**Kick-off: flywheel energy storage cabinet**

Hospitals and data centres keep batteries on the DC bus of their uninterruptible supplies only to bridge the seconds until a generator starts. The batteries age on standby and have to be replaced. We want a flywheel energy storage cabinet that does the same job on the same bus. Plan for 300 a year.

**Duty**
- The bus is floating, 400 to 600 V DC, with a fault current of 25 kA.
- From full charge, deliver 150 kW for 18 s or 250 kW for 5 s, at any bus voltage from 400 to 500 V.
- Stand by round the clock with a loss of at most 1.2 kW.
- Losing the auxiliary supply at full charge must do no damage.
- After a stop, even with every supply gone, the internal DC voltage must fall below 60 V within 2 hours.
- A burst rotor must stay inside the cabinet.
- Opening the door must disconnect the machine from the bus.

**Place**
- Indoor electrical rooms, up to 40 °C, protection IP20.
- At most 850 x 850 mm on the floor, 2,100 mm high and 1,000 kg.
- It is moved by forks of 100 x 40 mm or by crane, and held down by M12 floor anchors.
- Yearly service must be possible without moving it.

**Site connections**
- DC cables come from above through M40 glands, one core a pole. Their lugs have two 14.3 mm holes, 44.45 mm apart (NEMA).
- The auxiliary supply is 120 V AC, 10 A, on an IEC C14 inlet.

We are a machine builder with sheet-metal and turning shops. At this volume we can't carry large dedicated moulds or press tools. The rotating machine must be complete and tested before it goes into a cabinet, because the cabinet line can't do clean or precise work.

## Design

**1. The rotor holds more than the load takes**

The long discharge needs 150 kW x 18 s = 2,700 kJ, the short one 1,250 kJ. I choose a solid steel hub, 240 mm across with a 254 mm body, running at 36,000 rpm. The body is a 90 kg cylinder with ½mr² = 0.65 kg m²; its end cones, the sleeve and the shafts bring the rotor to about 0.70. Down to 18,500 rpm it frees ½ x 0.70 x (3,770² - 1,937²) = 3,660 kJ before losses.

A slower wheel loses on mass. Full charge is 5.0 MJ, and at a rim speed of 200 m/s a cylinder needs 4E/v² = 500 kg. That adds about 400 kg and breaks the 1,000 kg limit.

**2. No bore through the hub**

The rim runs at 452 m/s. The centre of a long solid cylinder bears about 0.43ρv² = 0.43 x 7,800 x 452² = 685 MPa. I estimate 715 MPa with the shaft ends on, and 865 MPa at 110% speed. A through bore would double the peak, past the core's yield of 1,200 MPa. So the shaft ends belong to the hub or are shrunk on. The steel is remelted H13, which hardens through this section in a gas quench.

**3. Vacuum and magnetic bearings**

At 452 m/s the rim can't run in air with a 1.2 kW loss. Ball bearings would turn 36,000 x 60 x 8,760 = 19 billion times a year. The rotor therefore floats on five controlled axes with magnetic gaps of 0.5 mm. Ball bearings with 0.25 mm of clearance catch it and carry it at rest.

The magnetic bearings together lift an estimated 1,600 N from rest and 2,230 N afloat, against a rotor of 1,150 N.

**4. The motor shares the vacuum**

An outside motor needs a shaft seal, which even on a 30 mm shaft would rub at 57 m/s. I put a two-pole magnet rotor above the hub, inside a cold-drawn alloy 625 sleeve with a 16.5 mm wall. After 5 s at 250 kW the speed is 31,100 rpm and the torque 77 N m before losses. The motor gives 80 N m during a discharge and 100 N m at its peak, both for seconds only.

**5. One steel tube is vacuum wall, burst wall and cooler**

The S355 housing is 352 mm across with 52 mm of wall round the hub. Two aluminium adapters carry the stator's heat into it, and eight finned aluminium segments pass that to the air. The hub can only radiate, so hub and bore are blackened.

**6. The converter goes on top**

Beside each other, the module's 480 mm baseplate and the converter's 480 mm air duct would take 960 mm; we have 850. So the module stands on the floor plate, and a shelf at 1,150 mm carries the converter, with the switchgear on frame rails above it. Air enters through 784 door slots, passes fins and heat sinks, and leaves through four roof fans. At their free flow of 740 m³/h, 1 kW warms the air by 4 K.

**7. The bus path**

At 250 kW and 400 V the bus carries 625 A. Bars of 28.6 x 7.9 mm run at 2.8 A/mm² in their plain section. A 25 kA fault drives the two feeder bars, 90 mm apart, with 2 x 10⁻⁷ x 25,000² / 0.09 = 1.4 kN a metre, so two grooved laminate supports hold them. The breaker's three poles are in series: one in plus, two in minus.

**8. Stopping without any supply**

Two 18 ohm resistors brake the rotor through its own motor. They take 2.9 kW at first, at 323 V. The speed then falls with a time constant of 2 x 5.0 MJ / 2.9 kW = 3,450 s, and the link reaches 60 V after 3,450 x ln(323/60) = 5,800 s, or 97 minutes.

The bearings must outlast that. Supplies fed from the link take over from the mains, and a 1 kJ buffer carries 57 W for 17 s across each change. At 2,200 rpm the rotor lands with 19 kJ.

**9. A door that opens the circuit**

A tongue on the door holds two safety contacts closed; opening the door forces them apart and drops the main contactor, and with it the precharge contactor, which would otherwise bypass it. The site's terminals stay live, so they have their own shroud behind the clear guard.

**Making**
- Frame: 38.1 mm square tube, sawn and welded. Its 2.1 mm wall is too thin to tap, so panels screw into rivet nuts.
- Door, panels and plates: punched or laser-cut, and folded where needed. They need no press tools.
- Rotor steel: turned, hardened and ground. Each seat has an undercut for the wheel.
- Magnetic cores: stamped sheets, bonded and ground. One stator core takes 1,000 sheets, which justifies these small dies.
- Fins and heat sinks: sawn extrusions. Eight equal segments keep the fin die small.
- Feedthrough and terminal box: epoxy cast round metal inserts in simple moulds.
- Bars: flat copper, tinned. Laminate sheets are routed, since a charred edge would conduct.
- Bought: switchgear, power modules, capacitors, supplies, probes, ball bearings, pump and vacuum fittings, fans, latch, hinges and touch panel.

**Assembly**
1. Weld and coat frame and door.
2. Shrink hub, magnets, sleeve and stub shaft together; grind and balance.
3. Shrink the wound stator into the housing and connect its three studs.
4. Build the lower bearing onto the rotor, raise both into the housing, then add upper bearing, baseplate and cover. Leak-test and spin-test.
5. Bolt the module to the floor plate; add braking resistors and vacuum line.
6. Fit the shelf, then converter, switchgear and controls, each wired on the bench.
7. Fit roof, guard, door, panels and fan tray. Anchor the cabinet on site before the rotor first turns there.

**Check against the brief**
- 150 kW for 18 s: met on energy, 3,660 kJ before losses against 2,700, and on torque, 59 N m before losses at the final 24,300 rpm against 80.
- 250 kW for 5 s: met on torque, 77 N m before losses against a peak of 100. The 625 A exceeds the continuous 600 A of each contactor for those seconds; to be tested. Torque alone doesn't show that a 400 V bus leaves enough voltage over the stator's reactance, nor that the power modules stay cool enough there; both must be worked out before release.
- 600 V, floating: met; the main path's lowest rating is the fuse's 700 V, the brake and precharge contactors are rated for 600 V, and neither pole is earthed.
- 25 kA: the breaker is rated 50 kA; the fuse, both contactors and the bar supports are to be tested.
- Standby loss: rated 1.0 kW; to be tested.
- Loss of auxiliary supply: to be tested.
- Below 60 V in 2 hours: 97 minutes by calculation; to be tested.
- Burst rotor: missed by calculation; to be tested. Fin screws and the pyrometer port weaken the 52 mm wall locally. Three loose thirds of the hub at full speed would stress even the sound wall beside them to 7,800 x 452² x 0.12 / (3 x 0.052) = 1,230 MPa, and S355 breaks at about 500. The burst wall must be worked out anew before that test, in stronger steel and thicker, which costs mass and may cost floor space: at 110% speed even quenched steel that breaks at 900 MPa needs 1.21 x 1,230 x 52 / 900 = 86 mm, without any reserve. The model that follows has neither this wall nor the plus contactor named below, and no cabinet may leave us without both.
- Door disconnects: missed in part. The main and the precharge contactor both break minus, but plus stays connected until the breaker is opened. A second contactor must go into plus and close before the link is precharged; the same door contacts must drop it. The switchgear panel is full and must be widened toward the controls.
- 40 °C: to be tested.
- IP20: met; slots are 6.35 mm wide against a 12.5 mm probe.
- Size: open until the thicker burst wall is laid out. The model is 762 mm wide, 769 mm deep over the key switch and 1,872 mm high; if the cabinet has to grow by the wall's 2 x 34 mm, it will be 837 mm deep.
- Mass: open. The model is rated 826 kg, and my sum of the pieces is about 4% higher, or 860 kg. Another 34 mm of wall along the hub's 254 mm body adds 82 kg, which makes about 940 kg before any reserve in that wall, so the first cabinet will be weighed.
- Forks, crane: met. Pockets are 120 x 69 mm clear, there are four M16 lifting threads, and eye bolts in just two of them hold 2 x 500 = 1,000 kg at 45 degrees.
- Anchors: the holes are 16 mm and take M12. Whether four anchors hold a rotor that seizes or bursts isn't shown; it carries 0.70 x 3,770 = 2,640 N m s, and the torque from that must be worked out along with the burst wall.
- Yearly service: met; filters, pump and boards from the front, fans from above.
- DC terminals and glands: met, 14.3 mm holes at 44.45 mm and 40.3 mm entries.
- Auxiliary supply: met, 8 A against 10 on a C14 inlet: 5 A for the 480 W supply and 3 A for the pump.
- Tooling: met; no mould or press tool is much over 200 mm across.
- Rotating machine tested first: met; it is leak-tested and spun as a module, then only bolted down and connected.

Two weak spots remain. The lift-off reserve of 39% shrinks to an estimated 9% if laminations, magnets and touchdown height are all at their worst. The upper radial bearing holds only about 0.44 of the rotor's weight sideways, so a hard shock may land the rotor. The lift must be recalculated from measured gaps, and the touchdown bearings for a landing at full speed; then both need proof on a first rotor.

design.py (build123d, millimetres) builds the pieces and their assembly, and ends with product, the parts list, where each made piece names the folder of its shop programs. Its other words: bodies: what moves as one, the first standing still; joins: how the copies of a body hold; joints: a tree, each at 0 in the pose drawn; stops: copies that meet at the end of a range; loops: pins that close a linkage; order: each copy with the way it comes from, and how far; show: about six seconds of the product at work; stands: false if it is held, hung or bolted down; mounted: what a wall, door or bench holds; along: threaded on before the wire is fixed; yearly: how many are made in a year; spec: the ratings, loads, sizes and flows of such a product; drives: what moves each axis; tools: tool points with their payload; harnesses: wires and cables with their ends, holds and runs, cut to length; fills: oil, gas, sand, potting or vacuum in a vessel, not drawn. Part 1 of 8:

FILE: design.py
"""Flywheel energy storage cabinet, 300 kW DC: a steel rotor on magnetic bearings in vacuum, with its converter above it."""

import itertools
import math

from build123d import *


# ---------------------------------------------------------------- sizes

# Sheet gauges; a bend has an inside radius of one thickness unless it names another.
SHEET, MEDIUM, PLATE = 1.52, 1.9, 3.04
RELIEF = 2.5 * SHEET  # flanges stop this far short of a corner
SEAM = SHEET + 0.2  # or this far, where the corner is welded
PITCH = {3: 0.5, 4: 0.7, 5: 0.8, 6: 1, 8: 1.25, 10: 1.5, 12: 1.75, 16: 2, 20: 2.5}
CLEAR = {3: 3.4, 4: 4.5, 5: 5.5, 6: 6.6, 8: 9, 10: 11, 12: 13.5, 16: 17.5}
COUNTERBORE = {6: 11, 8: 14, 12: 20}
CLINCH = {3: (4.2, 6.3, 1.5), 4: (5.4, 7.9, 2), 5: (6.4, 8.7, 2), 6: (8.7, 11, 4)}  # clinch nuts: shank, across, high
PANEL_HOLE = 7.5  # M6 with play for the welded frame

# Cabinet
WIDTH, DEPTH, HEIGHT = 762, 762, 1872
SITE_TURN = 90  # sizes are in the cabinet's own axes, x toward the latch and y toward the back; as it stands, the door faces +x

# Door: x from its middle, heights from the floor
DOOR_Y, DOOR_LOW, DOOR_DEEP, DOOR_RETURN = -DEPTH / 2, 81, 28, 24
DOOR_H, DOOR_MID = HEIGHT - DOOR_LOW, (HEIGHT + DOOR_LOW) / 2
DOOR_SWING, DOOR_BEND, DOOR_RELIEF = 110, 2.3, 4.5
SLOT, SLOT_PITCH, VENT_COUNT, VENT_Z = (25.4, 6.35), (31.75, 12.7), (14, 28), (337, 778)
VENT_STEP = VENT_Z[1] - VENT_Z[0]
SCREEN_Z, BEZEL, SCREEN, BEZEL_T = 1452, (362, 263), (216, 163), 3
LAMPS = [(x, -109) for x in (-97, -80, -66)]
SCREEN_CUT, SCREEN_STUDS = (310, 221), (338, 120, 2, 3)
PANE, PANE_ROOM, PANE_BED, PANE_FACE = (220, 167), 1.5, 1, 2.2  # the glass is bonded behind the bezel's lip
KEY_AT, KEY_BEZEL, KEY_HOLE = (106, 1263), 38, 30.5
STOP_AT, STOP_HEAD, STOP_HOLE = (106, 1212), 15, 12.2
LATCH_AT, LATCH, LATCH_CUT = (319, 990), (38, 86), (33.4, 81.4)
SPINDLE_UP, HANDLE_PIN, LATCH_GRIP, PAWL_ROOT, PAWL_REACH, PAWL_RAMP = 25, -5, 47, 9, 32, 13
HINGE_K, HINGE_LIFT, HINGE_Z = 11, 30, [DOOR_MID + k * 796 for k in (-1, 0, 1)]
FILTER, STIFFENER, STIFFENER_NUTS, CLINCH_HOLE = (470, 404, 12), (560, 36), (360, 16), CLINCH[4][0]
SEAL, SEAL_LONG, SEAL_SHORT, SEAL_X, SEAL_INSET = 15, 1760, 700, 364, 22  # foam strip, squeezed to 11
DOOR_EARTH, DOOR_CLIP = (-290, 1090), (-302, 1460)
DOOR_TIES, SCREEN_TIES = [(x, 1263) for x in (20, -70, -160)], [(-205, 1330), (-205, 1450), (-205, 1540), (-290, 1540)]
SCREEN_SOCKET, SCREEN_SOCKET_Z, SCREEN_SOCKETS = (8, 20, 18), -35, [(-SCREEN_CUT[0] / 2, y) for y in (-60, -10, 30)]  # supply, controller, site
KEY_CLAMP_Z, KEY_CLAMP_PITCH, STOP_TAIL, STOP_TABS = -40, 4, -23, (5, 4)

# Welded frame on two skids
TUBE, TUBE_WALL, HALF = 38.1, 2.1, 374.5
INNER, POST = HALF - TUBE, HALF - TUBE / 2
FRONT = DOOR_Y + DOOR_DEEP + HINGE_K
FRONT_POST, MID_Y, FRAME_D = FRONT + TUBE / 2, (FRONT + HALF) / 2, HALF - FRONT
SKID, SKID_WALL, SKID_X, SKID_Y, SKID_L = (127, 76.2), 3.175, 291, 23, 670
ANCHOR_Y, ANCHOR_HOLE, ANCHOR_ACCESS, ANCHOR_PLUG_ROOM = (-90, 250), 16, 40, 45
FLOOR_T = 6.35
FLOOR, SHELF_RAIL, TOP = SKID[1] + FLOOR_T, 1150, 1865.5
MOUNT_Z, BRAKE_Z = (1215, 1765), (390, 920)
POST_L, RAIL_L, WELD_VENT = TOP - TUBE - FLOOR, FRAME_D - 2 * TUBE, 5
LIFT_THREAD, LIFT_PLUG = 16, (22, 3, 12)  # the plug's head across and high, its length
KEEPER, KEEPER_AT, KEEPER_CORNER = (10, 2 * HINGE_LIFT + 48), (FRONT_POST - DOOR_Y - LATCH_GRIP - 5, LATCH_AT[1] + SPINDLE_UP - FLOOR), 4
NUT_HOLE, NUT_HEAD = 9, 1.5  # M6 rivet nuts; panels sit on their heads
SKIN, BAY = HALF + NUT_HEAD, INNER - NUT_HEAD
SKIN_Z, RAIL_HOLES = (150, 560, 970, 1380, 1790), (-270, 0, 270)
GUARD_FIX, CONTROL_FIX, GEAR_FIX, CONVERTER_FIX = (-285,), (-235, 90), (-110, 10), (152,)  # y on the mounting rails
HINGE_AT = (-WIDTH / 2 + HINGE_K / 2, FRONT - HINGE_K / 2)
STAY_Z, STAY_EYE, SHOULDER, STAY_BLOCK, STAY_THREAD = 1822, 18, 4, (15.875, DOOR_DEEP - 2 * SHEET, 44.45), (6, 12)
STAY_PIVOT, STAY_PIN, STAY_BRACKET = (-255, DOOR_Y + SHEET + STAY_EYE), (-135, FRONT + TUBE + STAY_EYE), (STAY_BLOCK[0], STAY_EYE + 10, TUBE)

# Roof and shelf
ROOF_Z, ROOF_LIP, SHELF_Z = TOP + NUT_HEAD, 17, SHELF_RAIL + NUT_HEAD
FAN, FAN_T, FAN_HOLES, FAN_BORE, FAN_HUB = 120, 38, 105, 115.6, 54
FAN_AT = [(x, 262) for x in (-240, -80, 80, 240)]
FAN_TRAY, FAN_TRAY_T, FAN_TRAY_AT, FAN_WELL, FAN_TRAY_SCREWS, FAN_PLUG = (660, 160), 1.21, (0, 258), (610, 136), (640, 100), (12, 8, 7)
GLAND_AT, GLAND_PLATE, GLAND_LAP, GLAND_SCREWS = (130, -200), (340, 120), 22, (160, 100, 3, 2)
POWER_ENTRY, CONTROL_ENTRY, CONTROL_ENTRIES = 40.3, 25.3, [(-105, -20), (-45, 18)]  # the site's signals and its earth
INLET_AT, INLET_CUT, INLET_SCREWS, INLET_FLANGE = (-105, 20), (27.5, 20), (40, 0, 2, 1), 3
INLET_PINS, INLET_TAIL = [(-7, -2), (7, -2), (0, 2)], -25
CLEAT_Y, CLEAT_SCREWS, CLEAT_T, CLEAT_GAP, MOTOR_CABLE, SHELF_TRUNK = -70, (390, 50), 6, 1, 20, (-72, -156)
HARNESS_AT, POWER_HOLE_AT, FRONT_HOLE_AT, HARNESS_HOLE = (-290, 20), (-279, 92.5), (-308, -242.5), 40  # sensors; coils and pump; vacuum line and door switch
SHELF_CLIP, CLIP_TURN, DOOR_PLUG_AT, DOOR_LOOM_X, DOOR_DROP = (-258, -297), 218, (-190, -292), -105, (-300, -360, 1260)  # the door's loom
CABLE_RAIL, HARNESS_TIES = (4.76, 31.75), range(290, 1000, 140)
ROOF_EARTH, ROOF_TIES = (-200, -70), [(-70, -180), (-190, -180)]
SHELF_TIES, SHELF_DUCT_TIE = [(-140, DOOR_PLUG_AT[1]), (-140, -232), (-215, -232)], (-229, SHELF_TRUNK[1])
PUMP_TIE, FLOOR_TIE, UPPER_COIL_TIE, VACUUM_TIES = (-130, -228), (-275, 40), (-235, 265), [(-180, -125), (-222, -205)]
CONTROL_VENTS, CONTROL_VENTS_AT = (3, 10), (-280, -163)

# Door interlock, under the shelf's front rail: x from the tongue, y from the switch's middle toward the door, z downward
INTERLOCK_AT, INTERLOCK, INTERLOCK_HEAD, INTERLOCK_SOCKET = (200, -350), (96, 31, 31), 14, 12
INTERLOCK_SCREWS, INTERLOCK_FIX, INTERLOCK_BRACKET, INTERLOCK_TIES = (0, 20, 1, 2), (-19, 0), (25.4, 58, 4.76), (-20, -135, -250)
TONGUE_W, TONGUE_T, TONGUE_L, TONGUE_PLAY, TONGUE_FOOT = 16, 3, 28, 1, (34, 28)
TONGUE_SCREWS, TONGUE_FIX, TONGUE_PAD = (0, 15, 1, 2), (25, 0), (25.4, 36, 6.35)
TONGUE_Y, INTERLOCK_TAIL = INTERLOCK_AT[1] - DOOR_Y - SHEET - TONGUE_PAD[2], INTERLOCK_HEAD - INTERLOCK[0] - INTERLOCK_SOCKET

# Earth bonds of panels and plates, each in its own piece's axes
BOND_SPAN = 110  # between the two studs of a lead; its slack lets a panel swing out
GLAND_EARTH, CONTROL_EARTH, CONVERTER_EARTH, RAIL_STUD_PITCH = (-45, -24), (-140, 304), (290, 318), 40
SHELF_EARTH = (235, -221)

# Flywheel module, heights from the housing's foot
MODULE_Y, BASE, BASE_T, BASE_BOLTS, RECESS = 120, 480, 31.75, 410, 3
MODULE_Z, PROBE_WELL = FLOOR + BASE_T - RECESS, (90, 21)
HOUSING_D, HOUSING_H, WAIST_D, CHAMBER_D, SEAT_D = 352, 815, 320, 248, 252
RECESS_D, BASE_SUNK, BASE_CORNER, BASE_SPOT, FIXTURE_HOLES, FIXTURE_THREAD = HOUSING_D + 0.2, 13, 15, (42, 1), (390, 12), (10, 18)
END_BOLTS, END_SEAL, SEAL_CORD, GROOVE = (330, 12, 15), 300, 5, (6.6, 3.9)
CARRIER_D, CARRIER_BODY, CARRIER_T, CARRIER_BOLTS, CARRIER_JACKS = 290, 240, 18, (270, 8), (270, 2, 22.5)
LOWER_SEAT, UPPER_SEAT, FOOT_H = 22, 803, 36
COVER_D, COVER_H, COVER_FLANGE, COVER_TOP = 290, 140, 24, 16
FIN_Z, FIN_L, FIN_D, FIN_BASE, FIN_T, FIN_SEGMENTS, FINS, FIN_SCREWS = 285, 360, 436, 5, 3, 8, 8, (40, 180, 320)
POWER_Z, POWER_FLAT, POWER_SPOT, POWER_PORT, POWER_FLANGE, POWER_SCREWS, POWER_STUDS = 740, 164, 122, 76, 20, (104, 6), (46, 3, 90)
STUD_D, STUD_COLLAR, STUD_FACE, STUD_TIP, STUD_TAIL, STUD_KEY, BUSHING_END = 16, 24, 35, 58, -62, 3, -34
STUD_PALM, STUD_PALM_L, STUD_SCREW, STUD_FLAT, STUD_FLAT_Z = 2, 22, -52, 6, (-26, -10)  # the flats' heights count from the axis
STATOR_LUG, STATOR_LUG_TURN, STATOR_LEAD, JOINT_COAT = (17, 4, 15, 40), 65, 12, 2  # 70 mm2: palm, thick, barrel, mouth
BOX_D, BOX_TOP, BOX_WALL, BOX_DRAFT, BOX_EYE, BOX_SLOT, BOX_WAYS = 172, 62, 3, 1.5, 90, 21, (0, 120, 240)
BOX_SCREWS, BOX_LID_SCREWS, BOX_INSERT = (POWER_SCREWS[0], 3, 30), (144, 3, BOX_WAYS[0]), (5, 8)
LUG_TURNS, LUG_AXIS = (0, 40, -40), 10.4  # the top stud's cable leaves upward, the other two fan out beside it
LOWER_PLUG, UPPER_PLUG = (WAIST_D / 2 - 2, 62), (COVER_D / 2 - 2, 105)  # radius of the flat, height
PLUG_PORT, PLUG_SPOT, PLUG_FLANGE, PLUG_SCREWS, PLUG_THREAD = 22, 48, (46, 4), (37, 4, 45), (4, 9)
PLUG_IN, PLUG_OUT, PLUG_PINS = 14, 18, {"Coil connector": (7, 8), "Signal connector": (8, 12)}  # circle and count of the solder cups in use
LEAD_SLACK = [(8, 8, 12), (11, 36, 14)]  # a turn behind the lower and the upper connectors: radius, pitch, gap
PORT_SPOT, PORT_THREAD, PORT_PITCH, HOIST_SPOT = 40, 17, 1.5, 50
PORT_FLAT, SMALL_PORT, RUN_OUT = HOUSING_D / 2 - 2, 16, (0.5, 8)  # run-out of the hone: depth, width
PYROMETER_Z, RELIEF_WAY, RELIEF_Z, SERVICE_WAYS, SERVICE_Z = 245, -45, 720, (30, 150), 770
SHRINK, SLIP = 0.06, 0.05  # on the diameter
SLEEVE_SHRINK = 0.18  # fitted at 310 C; 0.10 is left at 110% speed, enough for the grinding's scatter and a sleeve 75 K warmer than its spigots
ADAPTER_SHRINK = 0.1  # round the ground core and in the honed housing

# Rotor and stator
HUB_D, HUB_LOW, HUB_HIGH, HUB_CONE = 240, 184, 438, 9
SLEEVE_D, SLEEVE_Z, SPIGOT_D, SPIGOT = 94, 463, 80, 45
SPIGOT_BORE, SPIGOT_FLOOR = 50, 6  # bore and its floor radius: hollow spigots swell with the sleeve at speed and keep their grip
HUB_VENT_D, HUB_VENT_Z, HOLLOW_Z = 3, SLEEVE_Z - 4, SLEEVE_Z - 8  # two vents let the pump empty the hollow under the magnets
SOCKET = SPIGOT + 1  # the spigots butt on the magnets, not on the sleeve
UNDERCUT, EYE_THREAD, TARGET_THREAD = (0.3, 2.5, 0.6), (16, 28), (10, 18)  # undercut DIN 509: depth, width, radius
MAGNET_D, MAGNET_DISCS, CORE_L = 61, 5, 200
CORE_Z, SLEEVE_L = SLEEVE_Z + SPIGOT, CORE_L + 2 * SPIGOT
CORE_D, CORE_BORE, SLOTS, SLOT_W, SLOT_IN, SLOT_OUT, LINER = 206, 100, 24, 9.5, 51, 85, 0.3
SLOT_MOUTH, LINER_CUFF, END_TURN, END_TURN_D = 3, 3, 50, 180
ADAPTER_L, ADAPTER_LIP, ADAPTER_VENT, ADAPTER_EYE = 95, 10, 12, (10, 20)
SEAT_TOP = CORE_Z + 2 * ADAPTER_L
ADAPTER_VENTS, ADAPTER_EYES = ((SEAT_D + CORE_D) / 2, 4, 45), ((SEAT_D + CORE_D) / 2, 2)

# Magnetic bearings: z outward from the middle of the pole stack
LOWER_BEARING, UPPER_BEARING = 116, UPPER_SEAT + 10
GAP, DROP = 0.5, 0.25  # magnetic gap, touchdown clearance
GROWTH = 0.9  # the rotor is located at its lower end; this much room lets it run 83 K warmer than the housing, where it stands by at 50
TARGET_D, TARGET_L, THRUST_T, TARGET_SEAT = 74, 36, 12, 44
THRUST = TARGET_L / 2 + THRUST_T
SENSE_D, SENSE_L, SENSE_SEAT, SENSE_Z, SENSE_BAND = 48, 14, 38, 41, 21  # the band is three probe tips wide
STACK_D, STACK_L, POLE_W, SHOE, SHOE_GAP, COIL_L, COIL_BUILD = 170, 32, 40, 42, 3, 15, 10
BIAS, BIAS_RING, BIAS_COUNT = (18, 22, 8), 150, {"Lower": 14, "Upper": 18}
BIAS_FACE = STACK_L / 2 + BIAS[2]
IRON_FACE, POLE_LIP = BIAS_FACE + 0.4, (4, 3)  # the back iron stands proud of the magnets, and alone bears the tie bolts
POLE_D, POLE_BORE, POLE_MOUTH, POLE_LAND, POLE_IN, POLE_OUT = 224, 54, 64, 132, THRUST + GAP, THRUST + GAP + 14
FORMER_D, FORMER_CHEEK, FORMER_EYE, FORMER_LEADS, IRON_BORE = 174, 3, 3, (5.5 * 360 / BIAS_COUNT["Lower"], 20), 194
POLE_SPLIT, CLAMP_THREAD, CAP_THREAD = 0.3, 16, 12
CLAMP_BORE, CLAMP_NECK, CLAMP_LOW = 150, 194, -STACK_L / 2 - 10
TIE_BOLTS, TIE_HEAD, SENSOR_SCREWS, CAP_SCREWS = (209, 8, 22.5), 76, (84, 4, 45), (82, 4, 45)
COIL_HOLE, PROBE_HOLE, LEAD_D, LEAD_EXIT = (114, 1, 135), (114, 1, 225), 10, 14  # switched coil currents and probe signals share no hole and no plug
PROBE_WAY, LOWER_COIL_WAY, UPPER_COIL_WAY = 180, COIL_HOLE[2], 120  # where their connectors stand; the cover's lie between its bolts
COIL_RING, PROBE_RING = (60, POLE_IN - 2.2), (59, POLE_OUT + 2)  # radius and height at which the leads go round
PROBE_WAYS, PROBE_STAKES, PAIR_PITCH = (0, 180, 90, -90), (45, -45, -105), 1.9
BALL_BORE, BALL_D, BALL_W, BALL_Z, DAMPER_D = 30, 55, 13, 69, 58
BALL_END = BALL_Z + 2 * BALL_W
BALL_LIP, SHIM, FLOAT_SHIM, SENSOR_ROOM = 49, (BALL_D, 45, 0.5), (28, 10.1, 1), 130
CAP_SEAT = BALL_END + SHIM[2]
CAP_D, CAP_T, CAP_BOSS, CAP_H, CAP_ROOM, CAP_VENT, CAP_VENTS = 96, 6, 64, 21, 14, 5.5, (40, 2)
STOP_WASHER_T, AXIAL_TARGET, AXIAL_FLATS, AXIAL_SHANK = 5, (28, 5), 24, 20
NOSE_D, NOSE_L, SPEED_MARK, SPEED_Z, SPEED_FLAT = 28, 20, (1.5, 15), 13.5, 31
PROBE_L, PROBE_GAP, PROBE_FLAT, PROBE_THREAD = 25, 0.75, 46, (8, 1)

# Vacuum line, KF16
KF_GAP, KF_ARM, TRAP_ARM, TRAP_D, STUB_L, HOSE_L, VACUUM_WAY = 3.9, 40, 45, 54, 30, 500, -128
CLAMP_SCREW, CLAMP_EAR, GAUGE_TOP, VALVE_TOP, PUMP_GLAND = 26, 8, 85, 83, (78, 55, 150)
PUMP_H, PUMP_INLET, PUMP_EXHAUST, PUMP_FEET, PUMP_BASE, BUFFER_H, TRAY = 230, -140, -70, (195, 140), 11, 20, (400, 174, 12)
PUMP_Z = FLOOR + SHEET + BUFFER_H
VACUUM_Z = PUMP_Z + PUMP_H + HOSE_L + 2 * KF_GAP + TRAP_ARM - MODULE_Z
TEE_OUT = STUB_L + KF_GAP + KF_ARM
VALVE_OUT = TEE_OUT + 2 * KF_ARM + KF_GAP
TRAP_OUT = VALVE_OUT + KF_ARM + KF_GAP + TRAP_ARM
TRAP_AT = ((PORT_FLAT + TRAP_OUT) * math.cos(math.radians(VACUUM_WAY)), (PORT_FLAT + TRAP_OUT) * math.sin(math.radians(VACUUM_WAY)) + MODULE_Y)
PUMP_AT = (TRAP_AT[0] - PUMP_INLET, TRAP_AT[1])
TRAP_BRACKET_Z, TRAP_BRACKET_H, TRAP_SCREWS, TRAP_PLAY = 935, 56, (0, 32, 1, 2), 6
U_BOLT_SPAN, U_BOLT_LEG, U_BOLT_THREAD = TRAP_D + 6, 42, 20
FLOOR_EARTH, BASE_EARTH = (290, 130), (215, -120)

# Converter: on its panel, x across, y up from the power modules' middle, z toward the door
CONVERTER_Y, CONVERTER_Z, CONVERTER_HIGH, CONVERTER_PLAY, CONVERTER_SLOT = 175, 1480, 382, 3, 12
CONVERTER_LOW = SHELF_Z + MEDIUM - CONVERTER_Z
PHASE_MID, PHASE_PITCH = -70, 162
PHASES = [PHASE_MID + k * PHASE_PITCH for k in (-1, 0, 1)]
POST_H = 40  # insulators, and the plane of all terminals
IGBT, IGBT_HOLES, IGBT_TERMINAL, IGBT_PAIR = (61.4, 106.4, 30.5), (48, 93), 28, (-33, 33)  # module 62
SINK_W, SINK_L, SINK_Y, SINK_CORE, SINK_FACE, SINK_ROOT, SINK_TIP, SINK_FINS, SINK_FIN_T = 160, 200, -30, 124, POST_H - IGBT[2], -14, -62, 9, 4
SINK_SCREWS, MODULE_THREAD, DRIVER_THREAD, THERMISTOR_AT = (146, 170), 11, 7, (-72, -75)
DRIVER, DRIVER_Y, DRIVER_HOLES = (120, 55), -95, (110, 45)
DRIVER_HEADERS = {"control": (43, -16), "thermistor": (-46, -16), "collector": (-54, 7)}
DRIVER_CHANNELS, GATE_PLUGS = {"HIGH": (-21, -7), "LOW": (27, -7)}, [(-9, 29.5), (9, 29.5)]
STANDOFF_H, BOARD_T, BOARD_CORNER, BOARD_HOLE = 10, 1.6, 2, 3.2
CAN_D, CAN_H, CAN_Y, CAN_TERMINAL, CAN_POST = 116, 175, 150, 25, 6
CAN_FOOT = POST_H - CAN_POST - CAN_H
DUCT_W, DUCT_SCREW_X, DUCT_SCREW_Y, BRACKET_SCREW_Y = 480, 252, (-290, -150), (-25, 25)
FOIL, LINK_HALF, LINK_TOP, TAB_W, LINK_SPACER, TAB_SPACER = 0.76, 225, 210, 80, 15, 28
MINUS_Z = POST_H + PLATE + FOIL
PLUS_TAB_Y, MINUS_TAB_Y, DC_SENSOR_Y = 75, 170, -100
FOIL_RIM, FOIL_HOLE, MINUS_EYE, PLUS_EYE = 14, 16, 38, 44  # creepage from plus to minus is 10.5 or more; 600 V needs 8.9
PHASE_BAR, PHASE_T, PHASE_SENSOR_Y, PHASE_POST_Y, SENSOR_EARS = 38, 6.35, -160, -215, 74
BLEED_AT, RESISTOR_HOLES, RESISTOR_FOOT, RESISTOR_TAG = (-258, 302), [(-18.5, -17.5), (18.5, 17.5)], 3.5, (44, 13)
PLUS_EAR, MINUS_EAR, EAR, EAR_SCREWS, COLLECTOR_Y = (-180, 234), (-255, 234), (60, 44), (14, 0, 4, 1), 70
LIFTING_HOLE, LIFTING_HOLES = 20, [(x, CONVERTER_HIGH - 30) for x in (-280, 280)]
BAFFLE_Y, BAFFLE_FOOT = SINK_Y - SINK_L / 2 - 0.5, 28
GATE_PITCH, GATE_LANE, SENSOR_SOCKET = 5, (65, 60, -59), (26, -17, 66)  # the gate leads pass beside, over and under their modules
LOOM_TIES, DROP_TIES = [(x, -298) for x in (205, 75, -87, -249)], [*[(x + 48, -245) for x in PHASES], (310, -225)]
RUN_DOWN_AT, RUN_DOWN_OVER, RUN_DOWN_UNDER = (72, 314), 374, 250  # the rail; where wires pass over and under its devices
CONVERTER_TRUNK_AT, CONVERTER_TRUNK_L = (128, 239), 250
PLUS_TAPS, MINUS_TAPS, TAPS_TURN = (276, (0, 26)), (276, (-12, 48)), -132  # how high the taps rise from their lugs, and their lane under the fuses
LINK_TIES, SUPPLY_TIES = [(x, RUN_DOWN_OVER) for x in (60, 120)], [(-140, RUN_DOWN_OVER), (-250, RUN_DOWN_OVER), (-318, 320)]
FEED_TIES, BRAKE_TIES = [(x, CONVERTER_TRUNK_AT[1]) for x in (-70, -160, -294)], (110, -20, -150, -215)
FAN_LEAD_HOLE, FAN_TIES = (-304, 264), [(x, 261) for x in (-235, -170, -130, 30, 190)]
RUN_DOWN_L, RUN_DOWN_SCREWS = 375, (-175, 0, 175)

# Braking resistors, upright on the right wall of the flywheel's bay
BRAKE, BRAKE_FOOT, BRAKE_SPACER, BRAKE_GROMMET, BRAKE_HOLE = (107, 490, 50), (60, 550, 2), (12, 6.4, 10), (234, 140), 20
HOOD_T, HOOD_HALF, HOOD_LOW, HOOD_HIGH, HOOD_DEEP, HOOD_FOOT = 1.21, 140, -300, 330, 90, 22  # their cage: x toward the front, y up, z off the wall
HOOD_SLOT, HOOD_PITCH, HOOD_COUNT, HOOD_SCREW_X = (54, 7), (64, 16), (4, 36), 100  # slots under 8 wide, over 20 from what is hot (ISO 13857)
BRAKE_LEADS_Y, BRAKE_EARTH_Y, SHIELD_EARTH = 305, 318, (0, -220)
BRAKE_CLAMP_X, BRAKE_CLAMP_Z, BRAKE_CLAMP_PITCH = 30, 25, 16  # at each side one clamp of the element and one of its cut-out

# Switchgear: on its panel, from the breaker's middle
GEAR_AT, GEAR_LEFT, GEAR_LOW, GEAR_HIGH = (240, -145, 1490), -157, -293, 367
BREAKER, POLE, BREAKER_HOLES, BREAKER_PAD, BREAKER_SCREEN, TOGGLE_PIN, TOGGLE_THROW = (140, 255, 110), 45, (45, 180), 113.5, 3, 80, 30
BAR_W, BAR_T, BAR_BEND, BAR_END = 28.575, 7.938, 12, 12.5
BRACE, BRACE_GROOVE, BRACE_KEEPER, BRACE_SCREWS, BRACE_HOLE, BRACE_AT = (140, 31.75, 25.4), 29, 6, (18, 0, 2, 1), 9, [(GEAR_AT[0], y) for y in (-120, 70)]
BAR_LOW = SHELF_Z + MEDIUM + BRACE[2] - BAR_T - GEAR_AT[2]
NEMA_Y, NEMA_PITCH, NEMA_HOLE, NEMA_W, NEMA_END, TERMINAL_CORNER, SITE_CABLE = 152, 44.45, 14.288, 38, 16, 6, 30
PLUS_TERMINAL, MINUS_TERMINAL = (-POLE, -2 * POLE, (-POLE, NEMA_Y)), (0, 0, (POLE, NEMA_Y + NEMA_PITCH))  # x of the breaker's pole and of the pad; the insulator
POWER_ENTRIES = [(GEAR_AT[0] + x - GLAND_AT[0], GEAR_AT[1] - POST_H - BAR_T - SITE_CABLE / 2 - GLAND_AT[1]) for _, x, _ in (PLUS_TERMINAL, MINUS_TERMINAL)]  # plumb over the lugs
SERIES_LUG, SERIES_DROP, SERIES_CABLE, SERIES_HOLE = (30, 7, 27, 60), 32, 28, 48  # 240 mm2: palm, thick, barrel, mouth
SHROUD_X, SHROUD_LOW, SHROUD_FOOT, SHROUD_SCREWS, BREAKER_INSERTS = (-118, 74), 78, 26, [(-135, 110), (-135, 310)], [(-58, 88), (58, 88)]
FUSE_Y, FUSE_TAGS, FUSE_TAG_T, CONTACTOR_FEET = -220, 110, 6, (54, 100)
EARTH_BAR_AT, EARTH_BAR_SCREWS, EARTH_BAR_T = (-102, 2), 100, 12.7
PRECHARGE_AT, PRECHARGE_FUSE_AT, SHORT_DIN_L, SHORT_DIN_SCREWS = (-100, -120), (-105, -238), 56, (-12.5, 12.5)
PRECHARGE_WAYS = {"above": 58, "below": -62}  # where wires pass the precharge fuses
RAIL_EARTH_Y, POST_EARTH_Z, GEAR_TIES, EARTH_TIES = 70, 1085, [(-141, -120), (-141, -272)], [(-106, 90), (-106, 180), (-10, 240)]
FLANGE_TIE = (0, 1730)  # the earth lead's last, on the panel's right flange: y and z in the cabinet
PRECHARGE_TIE, CONTACTOR_TIE, CONTACTOR_SOCKET, BREAKER_CLAMPS, BREAKER_CLAMP_PITCH = (-40, -212), (-127, -186), (-38, 22, 88), (-BREAKER[0] / 2, -45, 60), 6
GUARD_Y, GUARD_LOW, GUARD_HIGH, GUARD_T, GUARD_SIDE, GUARD_RETURN = -265, 1162, 1816, 3, 35, 56

# Controls: on the left wall, x toward the back, y up
CONTROL_Y, CONTROL_Z, CONTROL = sum(CONTROL_FIX) / 2, sum(MOUNT_Z) / 2, (360, 640)
DIN_L, DIN_X, DIN_Y, DIN_SCREWS = 330, 15, (241, 60), (-125, 0, 125)
TRUNK_Y, TRUNK, TRUNK_L, TRUNK_SCREWS, TRUNK_PITCH, TRUNK_SLOT = (141, -35), (25, 60), 300, (-100, 100), 12.5, 8
SIDE_TRUNK_AT, SIDE_TRUNK_L = (-165.5, -45), 400
FOOT_TIES, COIL_TIES = [(x, -305) for x in (140, 35, -20, -60)], [(165, y) for y in (-260, -162, -76)]
REAR_TIE, GATES_TIE, SENSORS_TIE, INLET_TIE, INLET_WAY = (171, 195), (-33, -266), (64, -284), (-105, 312), 312
PROBE_JACKETS = {"Lower": (26, -262), "Upper": (47, -267)}  # where the probes' cables are stripped
SCREEN_EARTHS = [(x, y + 68) for x, y in COIL_TIES[:2]]
BEARING_BOARD, BEARING_BOARD_AT = (160, 200), (65, -155)
CONTROL_BOARD, CONTROL_BOARD_AT = (120, 200), (-85, -155)
BEARING_HEADERS = {"supply": (16, 84), "link": (-68, 38), "pyrometer": (-68, -14), "lower probes": (-56, -85), "upper probes": (-22, -85)}
COIL_HEADERS = {axis: (65, 28 * k - 72) for k, axis in enumerate(("Z", "LX", "LY", "UX", "UY"))}
CONTROL_HEADERS = {"supply": (-38, 85), "link": (48, 38), "panel": (-48, 18), "gauge": (-48, -14), "volts": (48, 16), "outputs": (28, 86), "inputs": (-48, -42), "relays": (-48, -68)}
OUTPUTS, RELAYS = ("VALVE", "FANS_A", "FANS_B", "PUMP", "PRECHARGE", "MAIN"), ("BRAKE", "SITE_READY", "SITE_ALARM")  # in the order of their headers' pins
TERMINALS = ("VALVE_PLUS", "VALVE", "KEY_PLUS", "KEY", "STOP_1", "STOP_2", "RESET", "CLOSED_PLUS", "CLOSED", "MAIN", "BRAKE_COIL",
             "BEARING_PLUS", "BEARING_0V", "FANS_A", "FANS_B")  # along the rail
FIELD_TERMINALS = 9
GATE_HEADERS, CURRENT_HEADERS = [(48, -16 - 22 * k) for k in range(3)], [(-24 + 20 * k, -86) for k in range(4)]
LINK_FUSES = {"Fuse holder": 6, "Run-down fuse holder": 12, "Brake fuse holder": 16}  # amperes
LINK_LOADS = dict(zip(LINK_FUSES, (1.5, 9, 9)))  # amperes
FUSE_HOLDERS, DC_CONTACTORS = {**LINK_FUSES, "Precharge fuse holder": 2}, ("Precharge contactor", "Brake contactor", "Run-down contactor")
BRANCHES = {"Controller protector": 4, "Panel protector": 2, "Safety protector": 1, "Brake protector": 1}  # amperes
PROTECTORS = {**BRANCHES, "Fan protector": 2, "Run-down protector": 1}
CAGES = {"Rail terminal": ["Terminal cage"], "Field terminal": ["Terminal cage"], "Earth terminal": ["Earth cage"]}
DEVICES = {  # width, height, depth from the rail, height of the nose, depth of the shoulders
    "End stop": (9.5, 45, 30, 30, 22), "Auxiliary breaker": (35.6, 85, 68, 45, 44), "Mains supply": (85, 125, 128, 110, 115),
    "Link supply": (60, 125, 113, 110, 100), "Diode module": (32, 125, 113, 110, 100), "Run-down supply": (70, 90, 100, 75, 88), "Voltage relay": (22.5, 90, 100, 60, 80),
    **dict.fromkeys(FUSE_HOLDERS, (35, 78, 58, 45, 44)), **dict.fromkeys(DC_CONTACTORS, (45, 85, 97, 51, 67.9)), "Signal relay": (6.2, 80, 86, 34, 50),
    **dict.fromkeys(CAGES, (6.2, 47.7, 42, 33.4, 31.5)), "Safety relay": (22.5, 100, 115, 80, 95),
    "Pump contactor": (45, 58, 73, 34.8, 51.1), "Voltage transducer": (22.5, 90, 110, 60, 85),
    "Buffer module": (60, 92, 116, 76, 102), **dict.fromkeys(PROTECTORS, (6.2, 94, 90, 50, 62))}
CLAMP_LEVELS, CLAMP_MOUTH = (20, 34, 43), (4.5, 2)  # heights over the rail; a mouth's width and depth
CLAMPS = {  # along the upper and the lower edge, a row to each level; a small letter marks a further clamp of the same terminal
    "Auxiliary breaker": (["1 3"], ["2 4"]), "Precharge fuse holder": (["1 3"], ["2 4"]), **dict.fromkeys(LINK_FUSES, (["2 4"], ["1 3"])),
    "Mains supply": ([], ["L N PE - 0V 0Va 24V", "La Na - - 0Vb - -"]), "Diode module": ([], ["IN1 IN2", "OUT 0V OUTa"]),
    "Link supply": ([], ["24V 0V - PLUSa MINUSa", "0Va 0Vb - PLUS MINUS"]), "Run-down supply": ([], ["24V 0V - PLUS MINUS", "24Va 0Va 0Vb - -"]),
    "Buffer module": ([], ["0Vb OUTa 0V IN", "0Va OUT - -"]), "Voltage relay": (["PLUS MINUS"], ["A1 A2", "14 11"]),
    "Voltage transducer": (["PLUS MINUS", "PLUSa -"], ["OUT 0V 24V"]), "Signal relay": (["11", "14"], ["A1", "A2"]),
    "Safety relay": (["S12 S22 41a 42", "S34 14 42a -"], ["A1 A2 41 13", "S11 S21 S33 -", "23 24 - -"]),
    "Pump contactor": (["1 3 5"], ["2 4 6", "A1 - A2"]), **dict.fromkeys(DC_CONTACTORS, (["1 1a 3 3a", "21 22"], ["2 4", "A1 A2"])),
    **dict.fromkeys(PROTECTORS, (["IN"], ["0V", "OUT"])), "Fan protector": (["OUT"], ["0V", "IN"]), "Run-down protector": ([], ["IN", "0V", "OUT"])}
BRIDGES = {"Plus bridge": (list(BRANCHES), 36), "Zero bridge": (["Fan protector", *BRANCHES], -36)}  # the protectors that each joins, and where
BRIDGE_PIN, BRIDGE_BACK = (2, 8), (4, 5)
ROWS = (["End stop", *["Field terminal"] * FIELD_TERMINALS, "Earth terminal", "Auxiliary breaker", "Mains supply", "Diode module", "Link supply", "End stop"],
        ["End stop", *["Rail terminal"] * len(TERMINALS), "Earth terminal", *["Signal relay"] * len(RELAYS), "Fan protector", *BRANCHES,
         "Safety relay", "Pump contactor", "Precharge contactor", *["Voltage transducer"] * 2, "End stop"])
RUN_DOWN_ROW = ["End stop", *LINK_FUSES, "Voltage relay", "Buffer module", "Run-down protector", "Run-down supply", "Run-down contactor", "Brake contactor", "End stop"]
CAGE, CAGE_L, CAGE_Z, CAGE_HEAD, CAGE_SCREWS, EARTH_FOOT = 4.6, 36, 27.5, 3.5, [(0, -10), (0, 10)], (3, 32)

# Tie mounts and clips
TIE_HOLE, TIE_SADDLE = 4.8, (12, 9)
TIE_HEIGHTS = {"Tie base": 5, "Tie mount": 5, "Tie post": 45, "Shelf tie mount": 5, "Shelf tie post": 45}
CLIP_BORE, CLIP_T, CLIP_W = 11, 0.8, 12
CLIP_AXIS = (12, CLIP_BORE / 2 + 2 * CLIP_T)  # from its screw, and over its seat

# ---------------------------------------------------------------- features

ORIGIN = [(0, 0)]
UP = (Align.CENTER, Align.CENTER, Align.MIN)


def grid(dx, dy, nx=2, ny=2, at=(0, 0)):
    return [(at[0] + (i - (nx - 1) / 2) * dx, at[1] + (j - (ny - 1) / 2) * dy) for i in range(nx) for j in range(ny)]


def circle(d, n, start=0):
    turns = [math.radians(start + k * 360 / n) for k in range(n)]
    return [(d / 2 * math.cos(t), d / 2 * math.sin(t)) for t in turns]


def facing(way, at):
    """An upright face that looks toward the compass angle way: y is up, z points out."""
    return Location(at, (0, 0, way + 90)) * Rot(90, 0, 0)


def radial(way, r, z):
    """A flat on a round body's side."""
    return Rot(0, 0, way) * facing(0, (r, 0, z))


def rod(d, z0, z1, at=ORIGIN, on=Location(), mode=Mode.ADD):
    with Locations(*[on * Pos(x, y, min(z0, z1)) for x, y in at]):
        Cylinder(d / 2, abs(z1 - z0), align=UP, mode=mode)


def bore(d, z0, z1, at=ORIGIN, on=Location()):
    rod(d, z0, z1, at, on, Mode.SUBTRACT)


def core_size(d, pitch=None):
    return round(d - (pitch or PITCH[d]) + 0.01, 1)


def tap(d, mouth, end, at=ORIGIN, on=Location()):
    """Blind tapped holes; the core is drilled two pitches further."""
    bore(d, mouth, end, at, on)
    bore(core_size(d), mouth, end + math.copysign(2 * PITCH[d], end - mouth), at, on)


def slab(w, h, z0, z1, at=ORIGIN, r=0, on=Location(), mode=Mode.ADD):
    with BuildSketch(Plane(on * Pos(0, 0, z0)), mode=Mode.PRIVATE) as outline:
        with Locations(*at):
            RectangleRounded(w, h, r) if r else Rectangle(w, h)
    extrude(outline.sketch, amount=z1 - z0, mode=mode)


def window(w, h, z0, z1, at=ORIGIN, r=0, on=Location()):
    slab(w, h, z0, z1, at, r, on, Mode.SUBTRACT)


def hexagon(flats, z0, z1, mode=Mode.ADD):
    with BuildSketch(Plane.XY.offset(z0), mode=Mode.PRIVATE) as outline:
        RegularPolygon(flats / 2, 6, major_radius=False)
    extrude(outline.sketch, amount=z1 - z0, mode=mode)


def turned(*profile, on=Location(), mode=Mode.ADD):
    """A profile of (radius, z) revolved about z; a third number rounds that corner."""
    with BuildSketch(Plane(on * Plane.XZ.location), mode=Mode.PRIVATE) as section:
        Polygon(*[corner[:2] for corner in profile], align=None)
        for r, z, size in (corner for corner in profile if len(corner) > 2):
            fillet(section.vertices().sort_by_distance((r, z))[0], size)
    revolve(section.sketch, axis=Axis.Z.located(on), mode=mode)


def ring(outer, inner, z0, z1, edge=0, mode=Mode.ADD):
    a, b = inner / 2, outer / 2
    if edge:
        turned((a, z0 + edge), (a + edge, z0), (b - edge, z0), (b, z0 + edge), (b, z1 - edge), (b - edge, z1), (a + edge, z1), (a, z1 - edge), mode=mode)
    else:
        turned((a, z0), (b, z0), (b, z1), (a, z1), mode=mode)


def folded(plane, line, t, length, r=None):
    """Sheet bent at right angles. The metal lies left of the line, and as far to each side of the plane."""
    r = r or t
    near = [Vector(p) for p in line]
    ways = [(b - a).normalized() for a, b in zip(near, near[1:])]
    left = [Vector(-w.Y, w.X) * t for w in ways]
    far = [p + a + b for p, a, b in zip(near, [Vector(), *left], [*left, Vector()])]
    with BuildSketch(plane.offset(-length / 2), mode=Mode.PRIVATE) as section:
        Polygon(*near, *far[::-1], align=None)
        for k in range(1, len(line) - 1):
            outside, inside = (near[k], far[k]) if ways[k - 1].cross(ways[k]).Z > 0 else (far[k], near[k])
            fillet(section.vertices().sort_by_distance(inside)[0], r)
            fillet(section.vertices().sort_by_distance(outside)[0], r + t)
    extrude(section.sketch, amount=length, dir=plane.z_dir)


def vents(z0, z1, at, size=SLOT, on=Location()):
    """Punched obround slots."""
    with BuildPart(mode=Mode.PRIVATE) as punch:
        with BuildSketch(Plane.XY.offset(z0 - 1)):
            SlotOverall(*size)
        extrude(amount=z1 - z0 + 2)
    with Locations(*[on * Pos(x, y) for x, y in at]):
        add(punch.part, mode=Mode.SUBTRACT)


def box_tube(w, h, wall, z0, z1, on=Location()):
    slab(w, h, z0, z1, r=2 * wall, on=on)
    window(w - 2 * wall, h - 2 * wall, z0, z1, r=wall, on=on)


ALONG_X, ALONG_Y, FLIP = facing(0, (0, 0, 0)), facing(90, (0, 0, 0)), Rot(180, 0, 0)

# ---------------------------------------------------------------- frame and panels


ANCHORS, ANCHOR_WAYS = [(0, y - SKID_Y) for y in ANCHOR_Y], [(x, y) for x in (-SKID_X, SKID_X) for y in ANCHOR_Y]
CORNERS, CORNER_H = grid(2 * POST, FRAME_D - TUBE, at=(0, MID_Y)), TUBE + NUT_HEAD
POST_NUTS = [(0, z - FLOOR) for z in SKIN_Z]
TRAP_NUTS = grid(*TRAP_SCREWS, (0, TRAP_BRACKET_Z - FLOOR))
MOUNTING_NUTS = [(0, y - MID_Y) for y in GUARD_FIX + CONTROL_FIX + GEAR_FIX + CONVERTER_FIX]


def make_skid():  # also a fork pocket, clear for 120 x 69 from end to end
    with BuildPart() as skid:
        box_tube(*SKID, SKID_WALL, -SKID_L / 2, SKID_L / 2, ALONG_Y)
        bore(ANCHOR_HOLE, -SKID[1], 0, ANCHORS)  # floor anchors M12
        bore(ANCHOR_PLUG_ROOM, 0, SKID[1], ANCHORS)  # anchor, washer and socket come down from inside the cabinet
    return skid.part


def make_floor_plate():
    with BuildPart() as plate:
        slab(2 * HALF, FRAME_D, 0, FLOOR_T, [(0, MID_Y)], r=4)
        bore(CLEAR[16], 0, FLOOR_T, grid(BASE_BOLTS, BASE_BOLTS, at=(0, MODULE_Y)))
        bore(6, 0, FLOOR_T, grid(*PUMP_FEET, at=PUMP_AT))
        bore(ANCHOR_ACCESS, 0, FLOOR_T, ANCHOR_WAYS)
    return plate.part


def post(*ways):
    """A corner post with rivet nut holes in the faces that carry panels."""
    box_tube(TUBE, TUBE, TUBE_WALL, 0, POST_L)
    for way in ways:
        bore(NUT_HOLE, 0, TUBE, POST_NUTS, radial(way, 0, 0))


def make_hinge_post():
    with BuildPart() as tube:
        post(180)
        bore(NUT_HOLE, 0, TUBE, TRAP_NUTS, ALONG_X)
    return tube.part


def make_latch_post():
    with BuildPart() as tube:
        post(0)
        window(*KEEPER, 0, TUBE, [KEEPER_AT], r=KEEPER_CORNER, on=radial(180, 0, 0))  # the pawl bears on this slot's front edge
    return tube.part


def make_rear_post():
    with BuildPart() as tube:
        post(0, 90)
    return tube.part


def make_corner_block():  # for an eye bolt DIN 580 M16 (700 kg upright, 500 at 45 degrees), which clamps the roof to it
    with BuildPart() as block:
        slab(TUBE, TUBE, 0, CORNER_H)
        bore(LIFT_THREAD, 0, CORNER_H)
    return block.part


def make_lifting_plug():  # closes the eye bolt's thread once the cabinet stands
    across, high, length = LIFT_PLUG
    with BuildPart() as plug:
        shank(LIFT_THREAD, length)
        turned((0, 0), (across / 2, 0), (across / 2, high, 1), (0, high))
        window(across, 2, 1, high)
    return plug.part


def make_cross_rail():
    with BuildPart() as rail:
        box_tube(TUBE, TUBE, TUBE_WALL, -INNER, INNER, ALONG_X)
        bore(NUT_HOLE, 0, TUBE, [(x, 0) for x in RAIL_HOLES])
    return rail.part


def make_sill():
    with BuildPart() as rail:
        box_tube(TUBE, TUBE, TUBE_WALL, -INNER, INNER, ALONG_X)
        bore(WELD_VENT, 0, TUBE, on=ALONG_Y)  # lets the hot air out as the last seam closes
    return rail.part


CABLE_RAIL_L = SHELF_RAIL - TUBE / 2 - FLOOR

def make_cable_rail():  # the sensors' cables are tied to one, those of the coils and the pump to the other
    with BuildPart() as rail:
        slab(*CABLE_RAIL, 0, CABLE_RAIL_L)
    return rail.part


def make_side_rail():
    with BuildPart() as rail:
        box_tube(TUBE, TUBE, TUBE_WALL, -RAIL_L / 2, RAIL_L / 2, ALONG_Y)
        bore(NUT_HOLE, 0, TUBE, [(0, y) for y in RAIL_HOLES])
    return rail.part


def make_mounting_rail():
    with BuildPart() as rail:
        box_tube(TUBE, TUBE, TUBE_WALL, -RAIL_L / 2, RAIL_L / 2, ALONG_Y)
        bore(NUT_HOLE, 0, TUBE, MOUNTING_NUTS)
    return rail.part


def wall_panel(width, screws):
    """Its inner face is z = 0 and y is the height; the foot hooks under the floor plate."""
    low, high = SKID[1] - 0.5, ROOF_Z - ROOF_LIP - 1
    folded(Plane.YZ, [(low, -15), (low, 0), (high, 0)], SHEET, width - 40)
    slab(width, high - DOOR_LOW, 0, SHEET, [(0, (high + DOOR_LOW) / 2)])
    bore(PANEL_HOLE, 0, SHEET, [(x * screws / 2, z) for x in (-1, 1) for z in SKIN_Z])


def make_side_panel():
    with BuildPart() as panel:
        wall_panel(FRAME_D, FRAME_D - TUBE)
    return panel.part


def make_back_panel():
    with BuildPart() as panel:
        wall_panel(2 * (SKIN + SHEET), 2 * POST)
    return panel.part


ROOF_SCREWS = [(x, y) for x in RAIL_HOLES for y in (FRONT_POST, POST)] + [(x, MID_Y + y) for x in (-POST, POST) for y in RAIL_HOLES]
SHELF_SCREWS = ROOF_SCREWS[:6]
BRACE_NUTS = [p for at in BRACE_AT for p in grid(*BRACE_SCREWS, at)]
SHELF_TRUNK_SCREWS = [(SHELF_TRUNK[0] + x, SHELF_TRUNK[1]) for x in TRUNK_SCREWS]
FAN_SCREWS = [p for fan in FAN_AT for p in grid(FAN_HOLES, FAN_HOLES, at=fan)]
FAN_TRAY_NUTS = grid(*FAN_TRAY_SCREWS, at=FAN_TRAY_AT)


def make_roof():
    with BuildPart() as roof:
        back = SKIN - 2 * SHEET  # the lips stop short of each other at the corners
        folded(Plane.YZ, [(FRONT, 0), (SKIN, 0), (SKIN, -ROOF_LIP)], SHEET, 2 * back)
        folded(Plane.XZ.offset(-(FRONT + back) / 2), [(-SKIN, -ROOF_LIP), (-SKIN, 0), (SKIN, 0), (SKIN, -ROOF_LIP)], SHEET, back - FRONT)
        window(*FAN_WELL, 0, SHEET, [FAN_TRAY_AT])
        window(*(side - 2 * GLAND_LAP for side in GLAND_PLATE), 0, SHEET, [GLAND_AT])
        bore(PANEL_HOLE, 0, SHEET, ROOF_SCREWS)
        bore(CLEAR[LIFT_THREAD], 0, SHEET, CORNERS)
        bore(CLEAR[4], 0, SHEET, grid(*GLAND_SCREWS, at=GLAND_AT))
        bore(CLINCH_HOLE, 0, SHEET, FAN_TRAY_NUTS)
    return roof.part


def make_fan_tray():  # lifts out of the roof with its four fans, which unplug
    with BuildPart() as tray:
        slab(*FAN_TRAY, 0, FAN_TRAY_T, [FAN_TRAY_AT])
        vents(0, FAN_TRAY_T, [p for fan in FAN_AT for p in grid(28.5, 9, 4, 10, fan)])
        bore(CLEAR[4], 0, FAN_TRAY_T, FAN_SCREWS + FAN_TRAY_NUTS)
    return tray.part


def make_gland_plate():
    with BuildPart() as plate:
        slab(*GLAND_PLATE, 0, MEDIUM, r=4)
        bore(POWER_ENTRY, 0, MEDIUM, POWER_ENTRIES)  # gland hole M40
        bore(CONTROL_ENTRY, 0, MEDIUM, CONTROL_ENTRIES)  # gland hole M25
        window(*INLET_CUT, 0, MEDIUM, [INLET_AT], r=2)
        bore(CLINCH[3][0], 0, MEDIUM, grid(*INLET_SCREWS, INLET_AT))
        bore(CLINCH_HOLE, 0, MEDIUM, grid(*GLAND_SCREWS))
        bore(CLEAR[8], 0, MEDIUM, [GLAND_EARTH])
    return plate.part


def make_mains_inlet():  # IEC 60320 C14
    with BuildPart() as inlet:
        slab(50, 22.5, 0, INLET_FLANGE, r=8)
        slab(INLET_CUT[0] - 0.5, INLET_CUT[1] - 0.5, -17, 0, r=2)
        with BuildSketch(Plane.XY.offset(INLET_FLANGE)) as mouth:
            Rectangle(24.2, 16.2)
            chamfer(mouth.vertices().group_by(Axis.Y)[-1], 4.7)
        extrude(amount=-17, mode=Mode.SUBTRACT)
        window(2, 4, -17, 0, INLET_PINS)
        bore(CLEAR[3], 0, INLET_FLANGE, grid(*INLET_SCREWS))
    return inlet.part


def make_inlet_pins():
    with BuildPart() as pins:
        slab(2, 4, INLET_TAIL, 1, INLET_PINS)
    return pins.part


def make_shelf():
    with BuildPart() as shelf:
        edge = BAY - MEDIUM
        folded(Plane.XZ.offset(-MID_Y), [(-edge, -15), (-edge, 0), (edge, 0), (edge, -15)], MEDIUM, FRAME_D - 2 * TUBE - 10)
        slab(2 * BAY - 12, FRAME_D - 4, 0, MEDIUM, [(0, MID_Y)], r=3)
        window(DUCT_W - 20, 56, 0, MEDIUM, [(PHASE_MID, CONVERTER_Y + 35)], r=5)  # air to the heat sinks
        window(2 * PHASE_PITCH + 44, 44, 0, MEDIUM, [(PHASE_MID, CLEAT_Y)], r=5)  # one opening for all three phases
        vents(0, MEDIUM, grid(*SLOT_PITCH, *CONTROL_VENTS, CONTROL_VENTS_AT))  # air to the controls
        bore(HARNESS_HOLE, 0, MEDIUM, [HARNESS_AT, POWER_HOLE_AT])
        bore(BRAKE_HOLE, 0, MEDIUM, [BRAKE_GROMMET, FRONT_HOLE_AT])
        bore(TIE_HOLE, 0, MEDIUM, [*SHELF_TIES, SHELF_DUCT_TIE, UPPER_COIL_TIE, *VACUUM_TIES])
        bore(PANEL_HOLE, 0, MEDIUM, SHELF_SCREWS)
        bore(CLEAR[4], 0, MEDIUM, grid(*CLEAT_SCREWS, at=(PHASE_MID, CLEAT_Y)))
        bore(CLINCH_HOLE, 0, MEDIUM, [*SHELF_TRUNK_SCREWS, SHELF_CLIP])
        bore(CLINCH[6][0], 0, MEDIUM, BRACE_NUTS)
        bore(CLEAR[8], 0, MEDIUM, [SHELF_EARTH])
    return shelf.part


def make_cable_cleat():  # two close round the motor cables, which go in with their lugs on
    wide = CLEAT_SCREWS[1] / 2 + 10
    with BuildPart() as cleat:
        slab(CLEAT_SCREWS[0] + 20, wide, 0, CLEAT_T, [(0, (wide + CLEAT_GAP) / 2)], r=4)
        bore(MOTOR_CABLE, 0, CLEAT_T, grid(PHASE_PITCH, 0, 3, 1))
        bore(CLEAR[4], 0, CLEAT_T, grid(*CLEAT_SCREWS))
    return cleat.part


def make_guard():  # its top returns under the frame's rail; the slot of 11.4 that is left passes the door's stay, but no finger
    with BuildPart() as guard:
        mid, high, relief = (GUARD_LOW + GUARD_HIGH) / 2, GUARD_HIGH - GUARD_LOW, 2.5 * GUARD_T
        folded(Plane.XZ.offset(relief / 2), [(-BAY, GUARD_SIDE), (-BAY, 0), (BAY, 0), (BAY, GUARD_SIDE)], GUARD_T, high - relief)
        folded(Plane.YZ, [(0, 0), (high / 2, 0), (high / 2, GUARD_RETURN)], GUARD_T, 2 * (BAY - relief))
        window(20, 4 * GUARD_T, 11, GUARD_RETURN, [(STAY_PIN[0], high / 2)])  # the stay's screw
        window(34, 60, 0, GUARD_T, [(GEAR_AT[0], GEAR_AT[2] - mid)], r=4)  # breaker toggle
        window(44, 36, 0, GUARD_T, [(DOOR_LOOM_X, GUARD_LOW - mid)], r=4)  # the door's cables
        bore(PANEL_HOLE, -BAY, BAY, [(z - mid, GUARD_Y - GUARD_FIX[0]) for z in MOUNT_Z], ALONG_X)
    return guard.part


# ---------------------------------------------------------------- door


def on_door(x, z):
    return x, z - DOOR_MID


def make_door():
    with BuildPart() as door:
        x, y = WIDTH / 2, DOOR_H / 2
        folded(Plane.XZ, [(x - DOOR_RETURN, -DOOR_DEEP), (x, -DOOR_DEEP), (x, 0), (-x, 0), (-x, -DOOR_DEEP), (DOOR_RETURN - x, -DOOR_DEEP)], SHEET, DOOR_H - 2 * DOOR_RELIEF, DOOR_BEND)
        folded(Plane.YZ, [(y, -DOOR_DEEP), (y, 0), (-y, 0), (-y, -DOOR_DEEP)], SHEET, WIDTH - 2 * DOOR_RELIEF, DOOR_BEND)
        for side in (Plane.XZ, Plane.XZ.rotated((0, 0, 180))):  # beyond the reliefs the flanges meet, and are welded
            folded(side, [(x - DOOR_RETURN, -DOOR_DEEP), (x, -DOOR_DEEP), (x, -DOOR_RELIEF)], SHEET, DOOR_H - 2 * SEAM, DOOR_BEND)
        slab(WIDTH - 2 * SEAM, SHEET, -DOOR_DEEP, -DOOR_RELIEF, grid(0, DOOR_H - SHEET, 1))
        window(*SCREEN_CUT, -SHEET, 0, [on_door(0, SCREEN_Z)])
        window(*LATCH_CUT, -SHEET, 0, [on_door(*LATCH_AT)])
        bore(CLEAR[4], -SHEET, 0, grid(*SCREEN_STUDS, at=on_door(0, SCREEN_Z)))
        bore(KEY_HOLE, -SHEET, 0, [on_door(*KEY_AT)])
        bore(STOP_HOLE, -SHEET, 0, [on_door(*STOP_AT)])
        vents(-SHEET, 0, [p for z in VENT_Z for p in grid(*SLOT_PITCH, *VENT_COUNT, on_door(0, z))])
    return door.part


def make_door_angle():  # carries the seal along the top and bottom edges
    with BuildPart() as angle:
        folded(Plane.YZ, [(-32, 0), (0, 0), (0, 22)], SHEET, WIDTH - 2 * DOOR_RETURN - 2)
    return angle.part


def stay_anchor(wide, long, high):
    slab(wide, long, 0, high, [(0, long / 2)])
    tap(STAY_THREAD[0], 0, STAY_THREAD[1], [(0, STAY_EYE)])


def make_stay_bracket():  # welded to the top rail
    with BuildPart() as bracket:
        stay_anchor(*STAY_BRACKET)
    return bracket.part


def make_stay_block():  # welded between the door's skin and its top angle
    with BuildPart() as block:
        stay_anchor(*STAY_BLOCK)
    return block.part


def stay_span(swing):
    """From the stay's pivot on the door to its pin on the frame."""
    pivot = Vector(HINGE_AT) + (Vector(STAY_PIVOT) - Vector(HINGE_AT)).rotate(Axis.Z, -swing)
    return Vector(STAY_PIN) - pivot
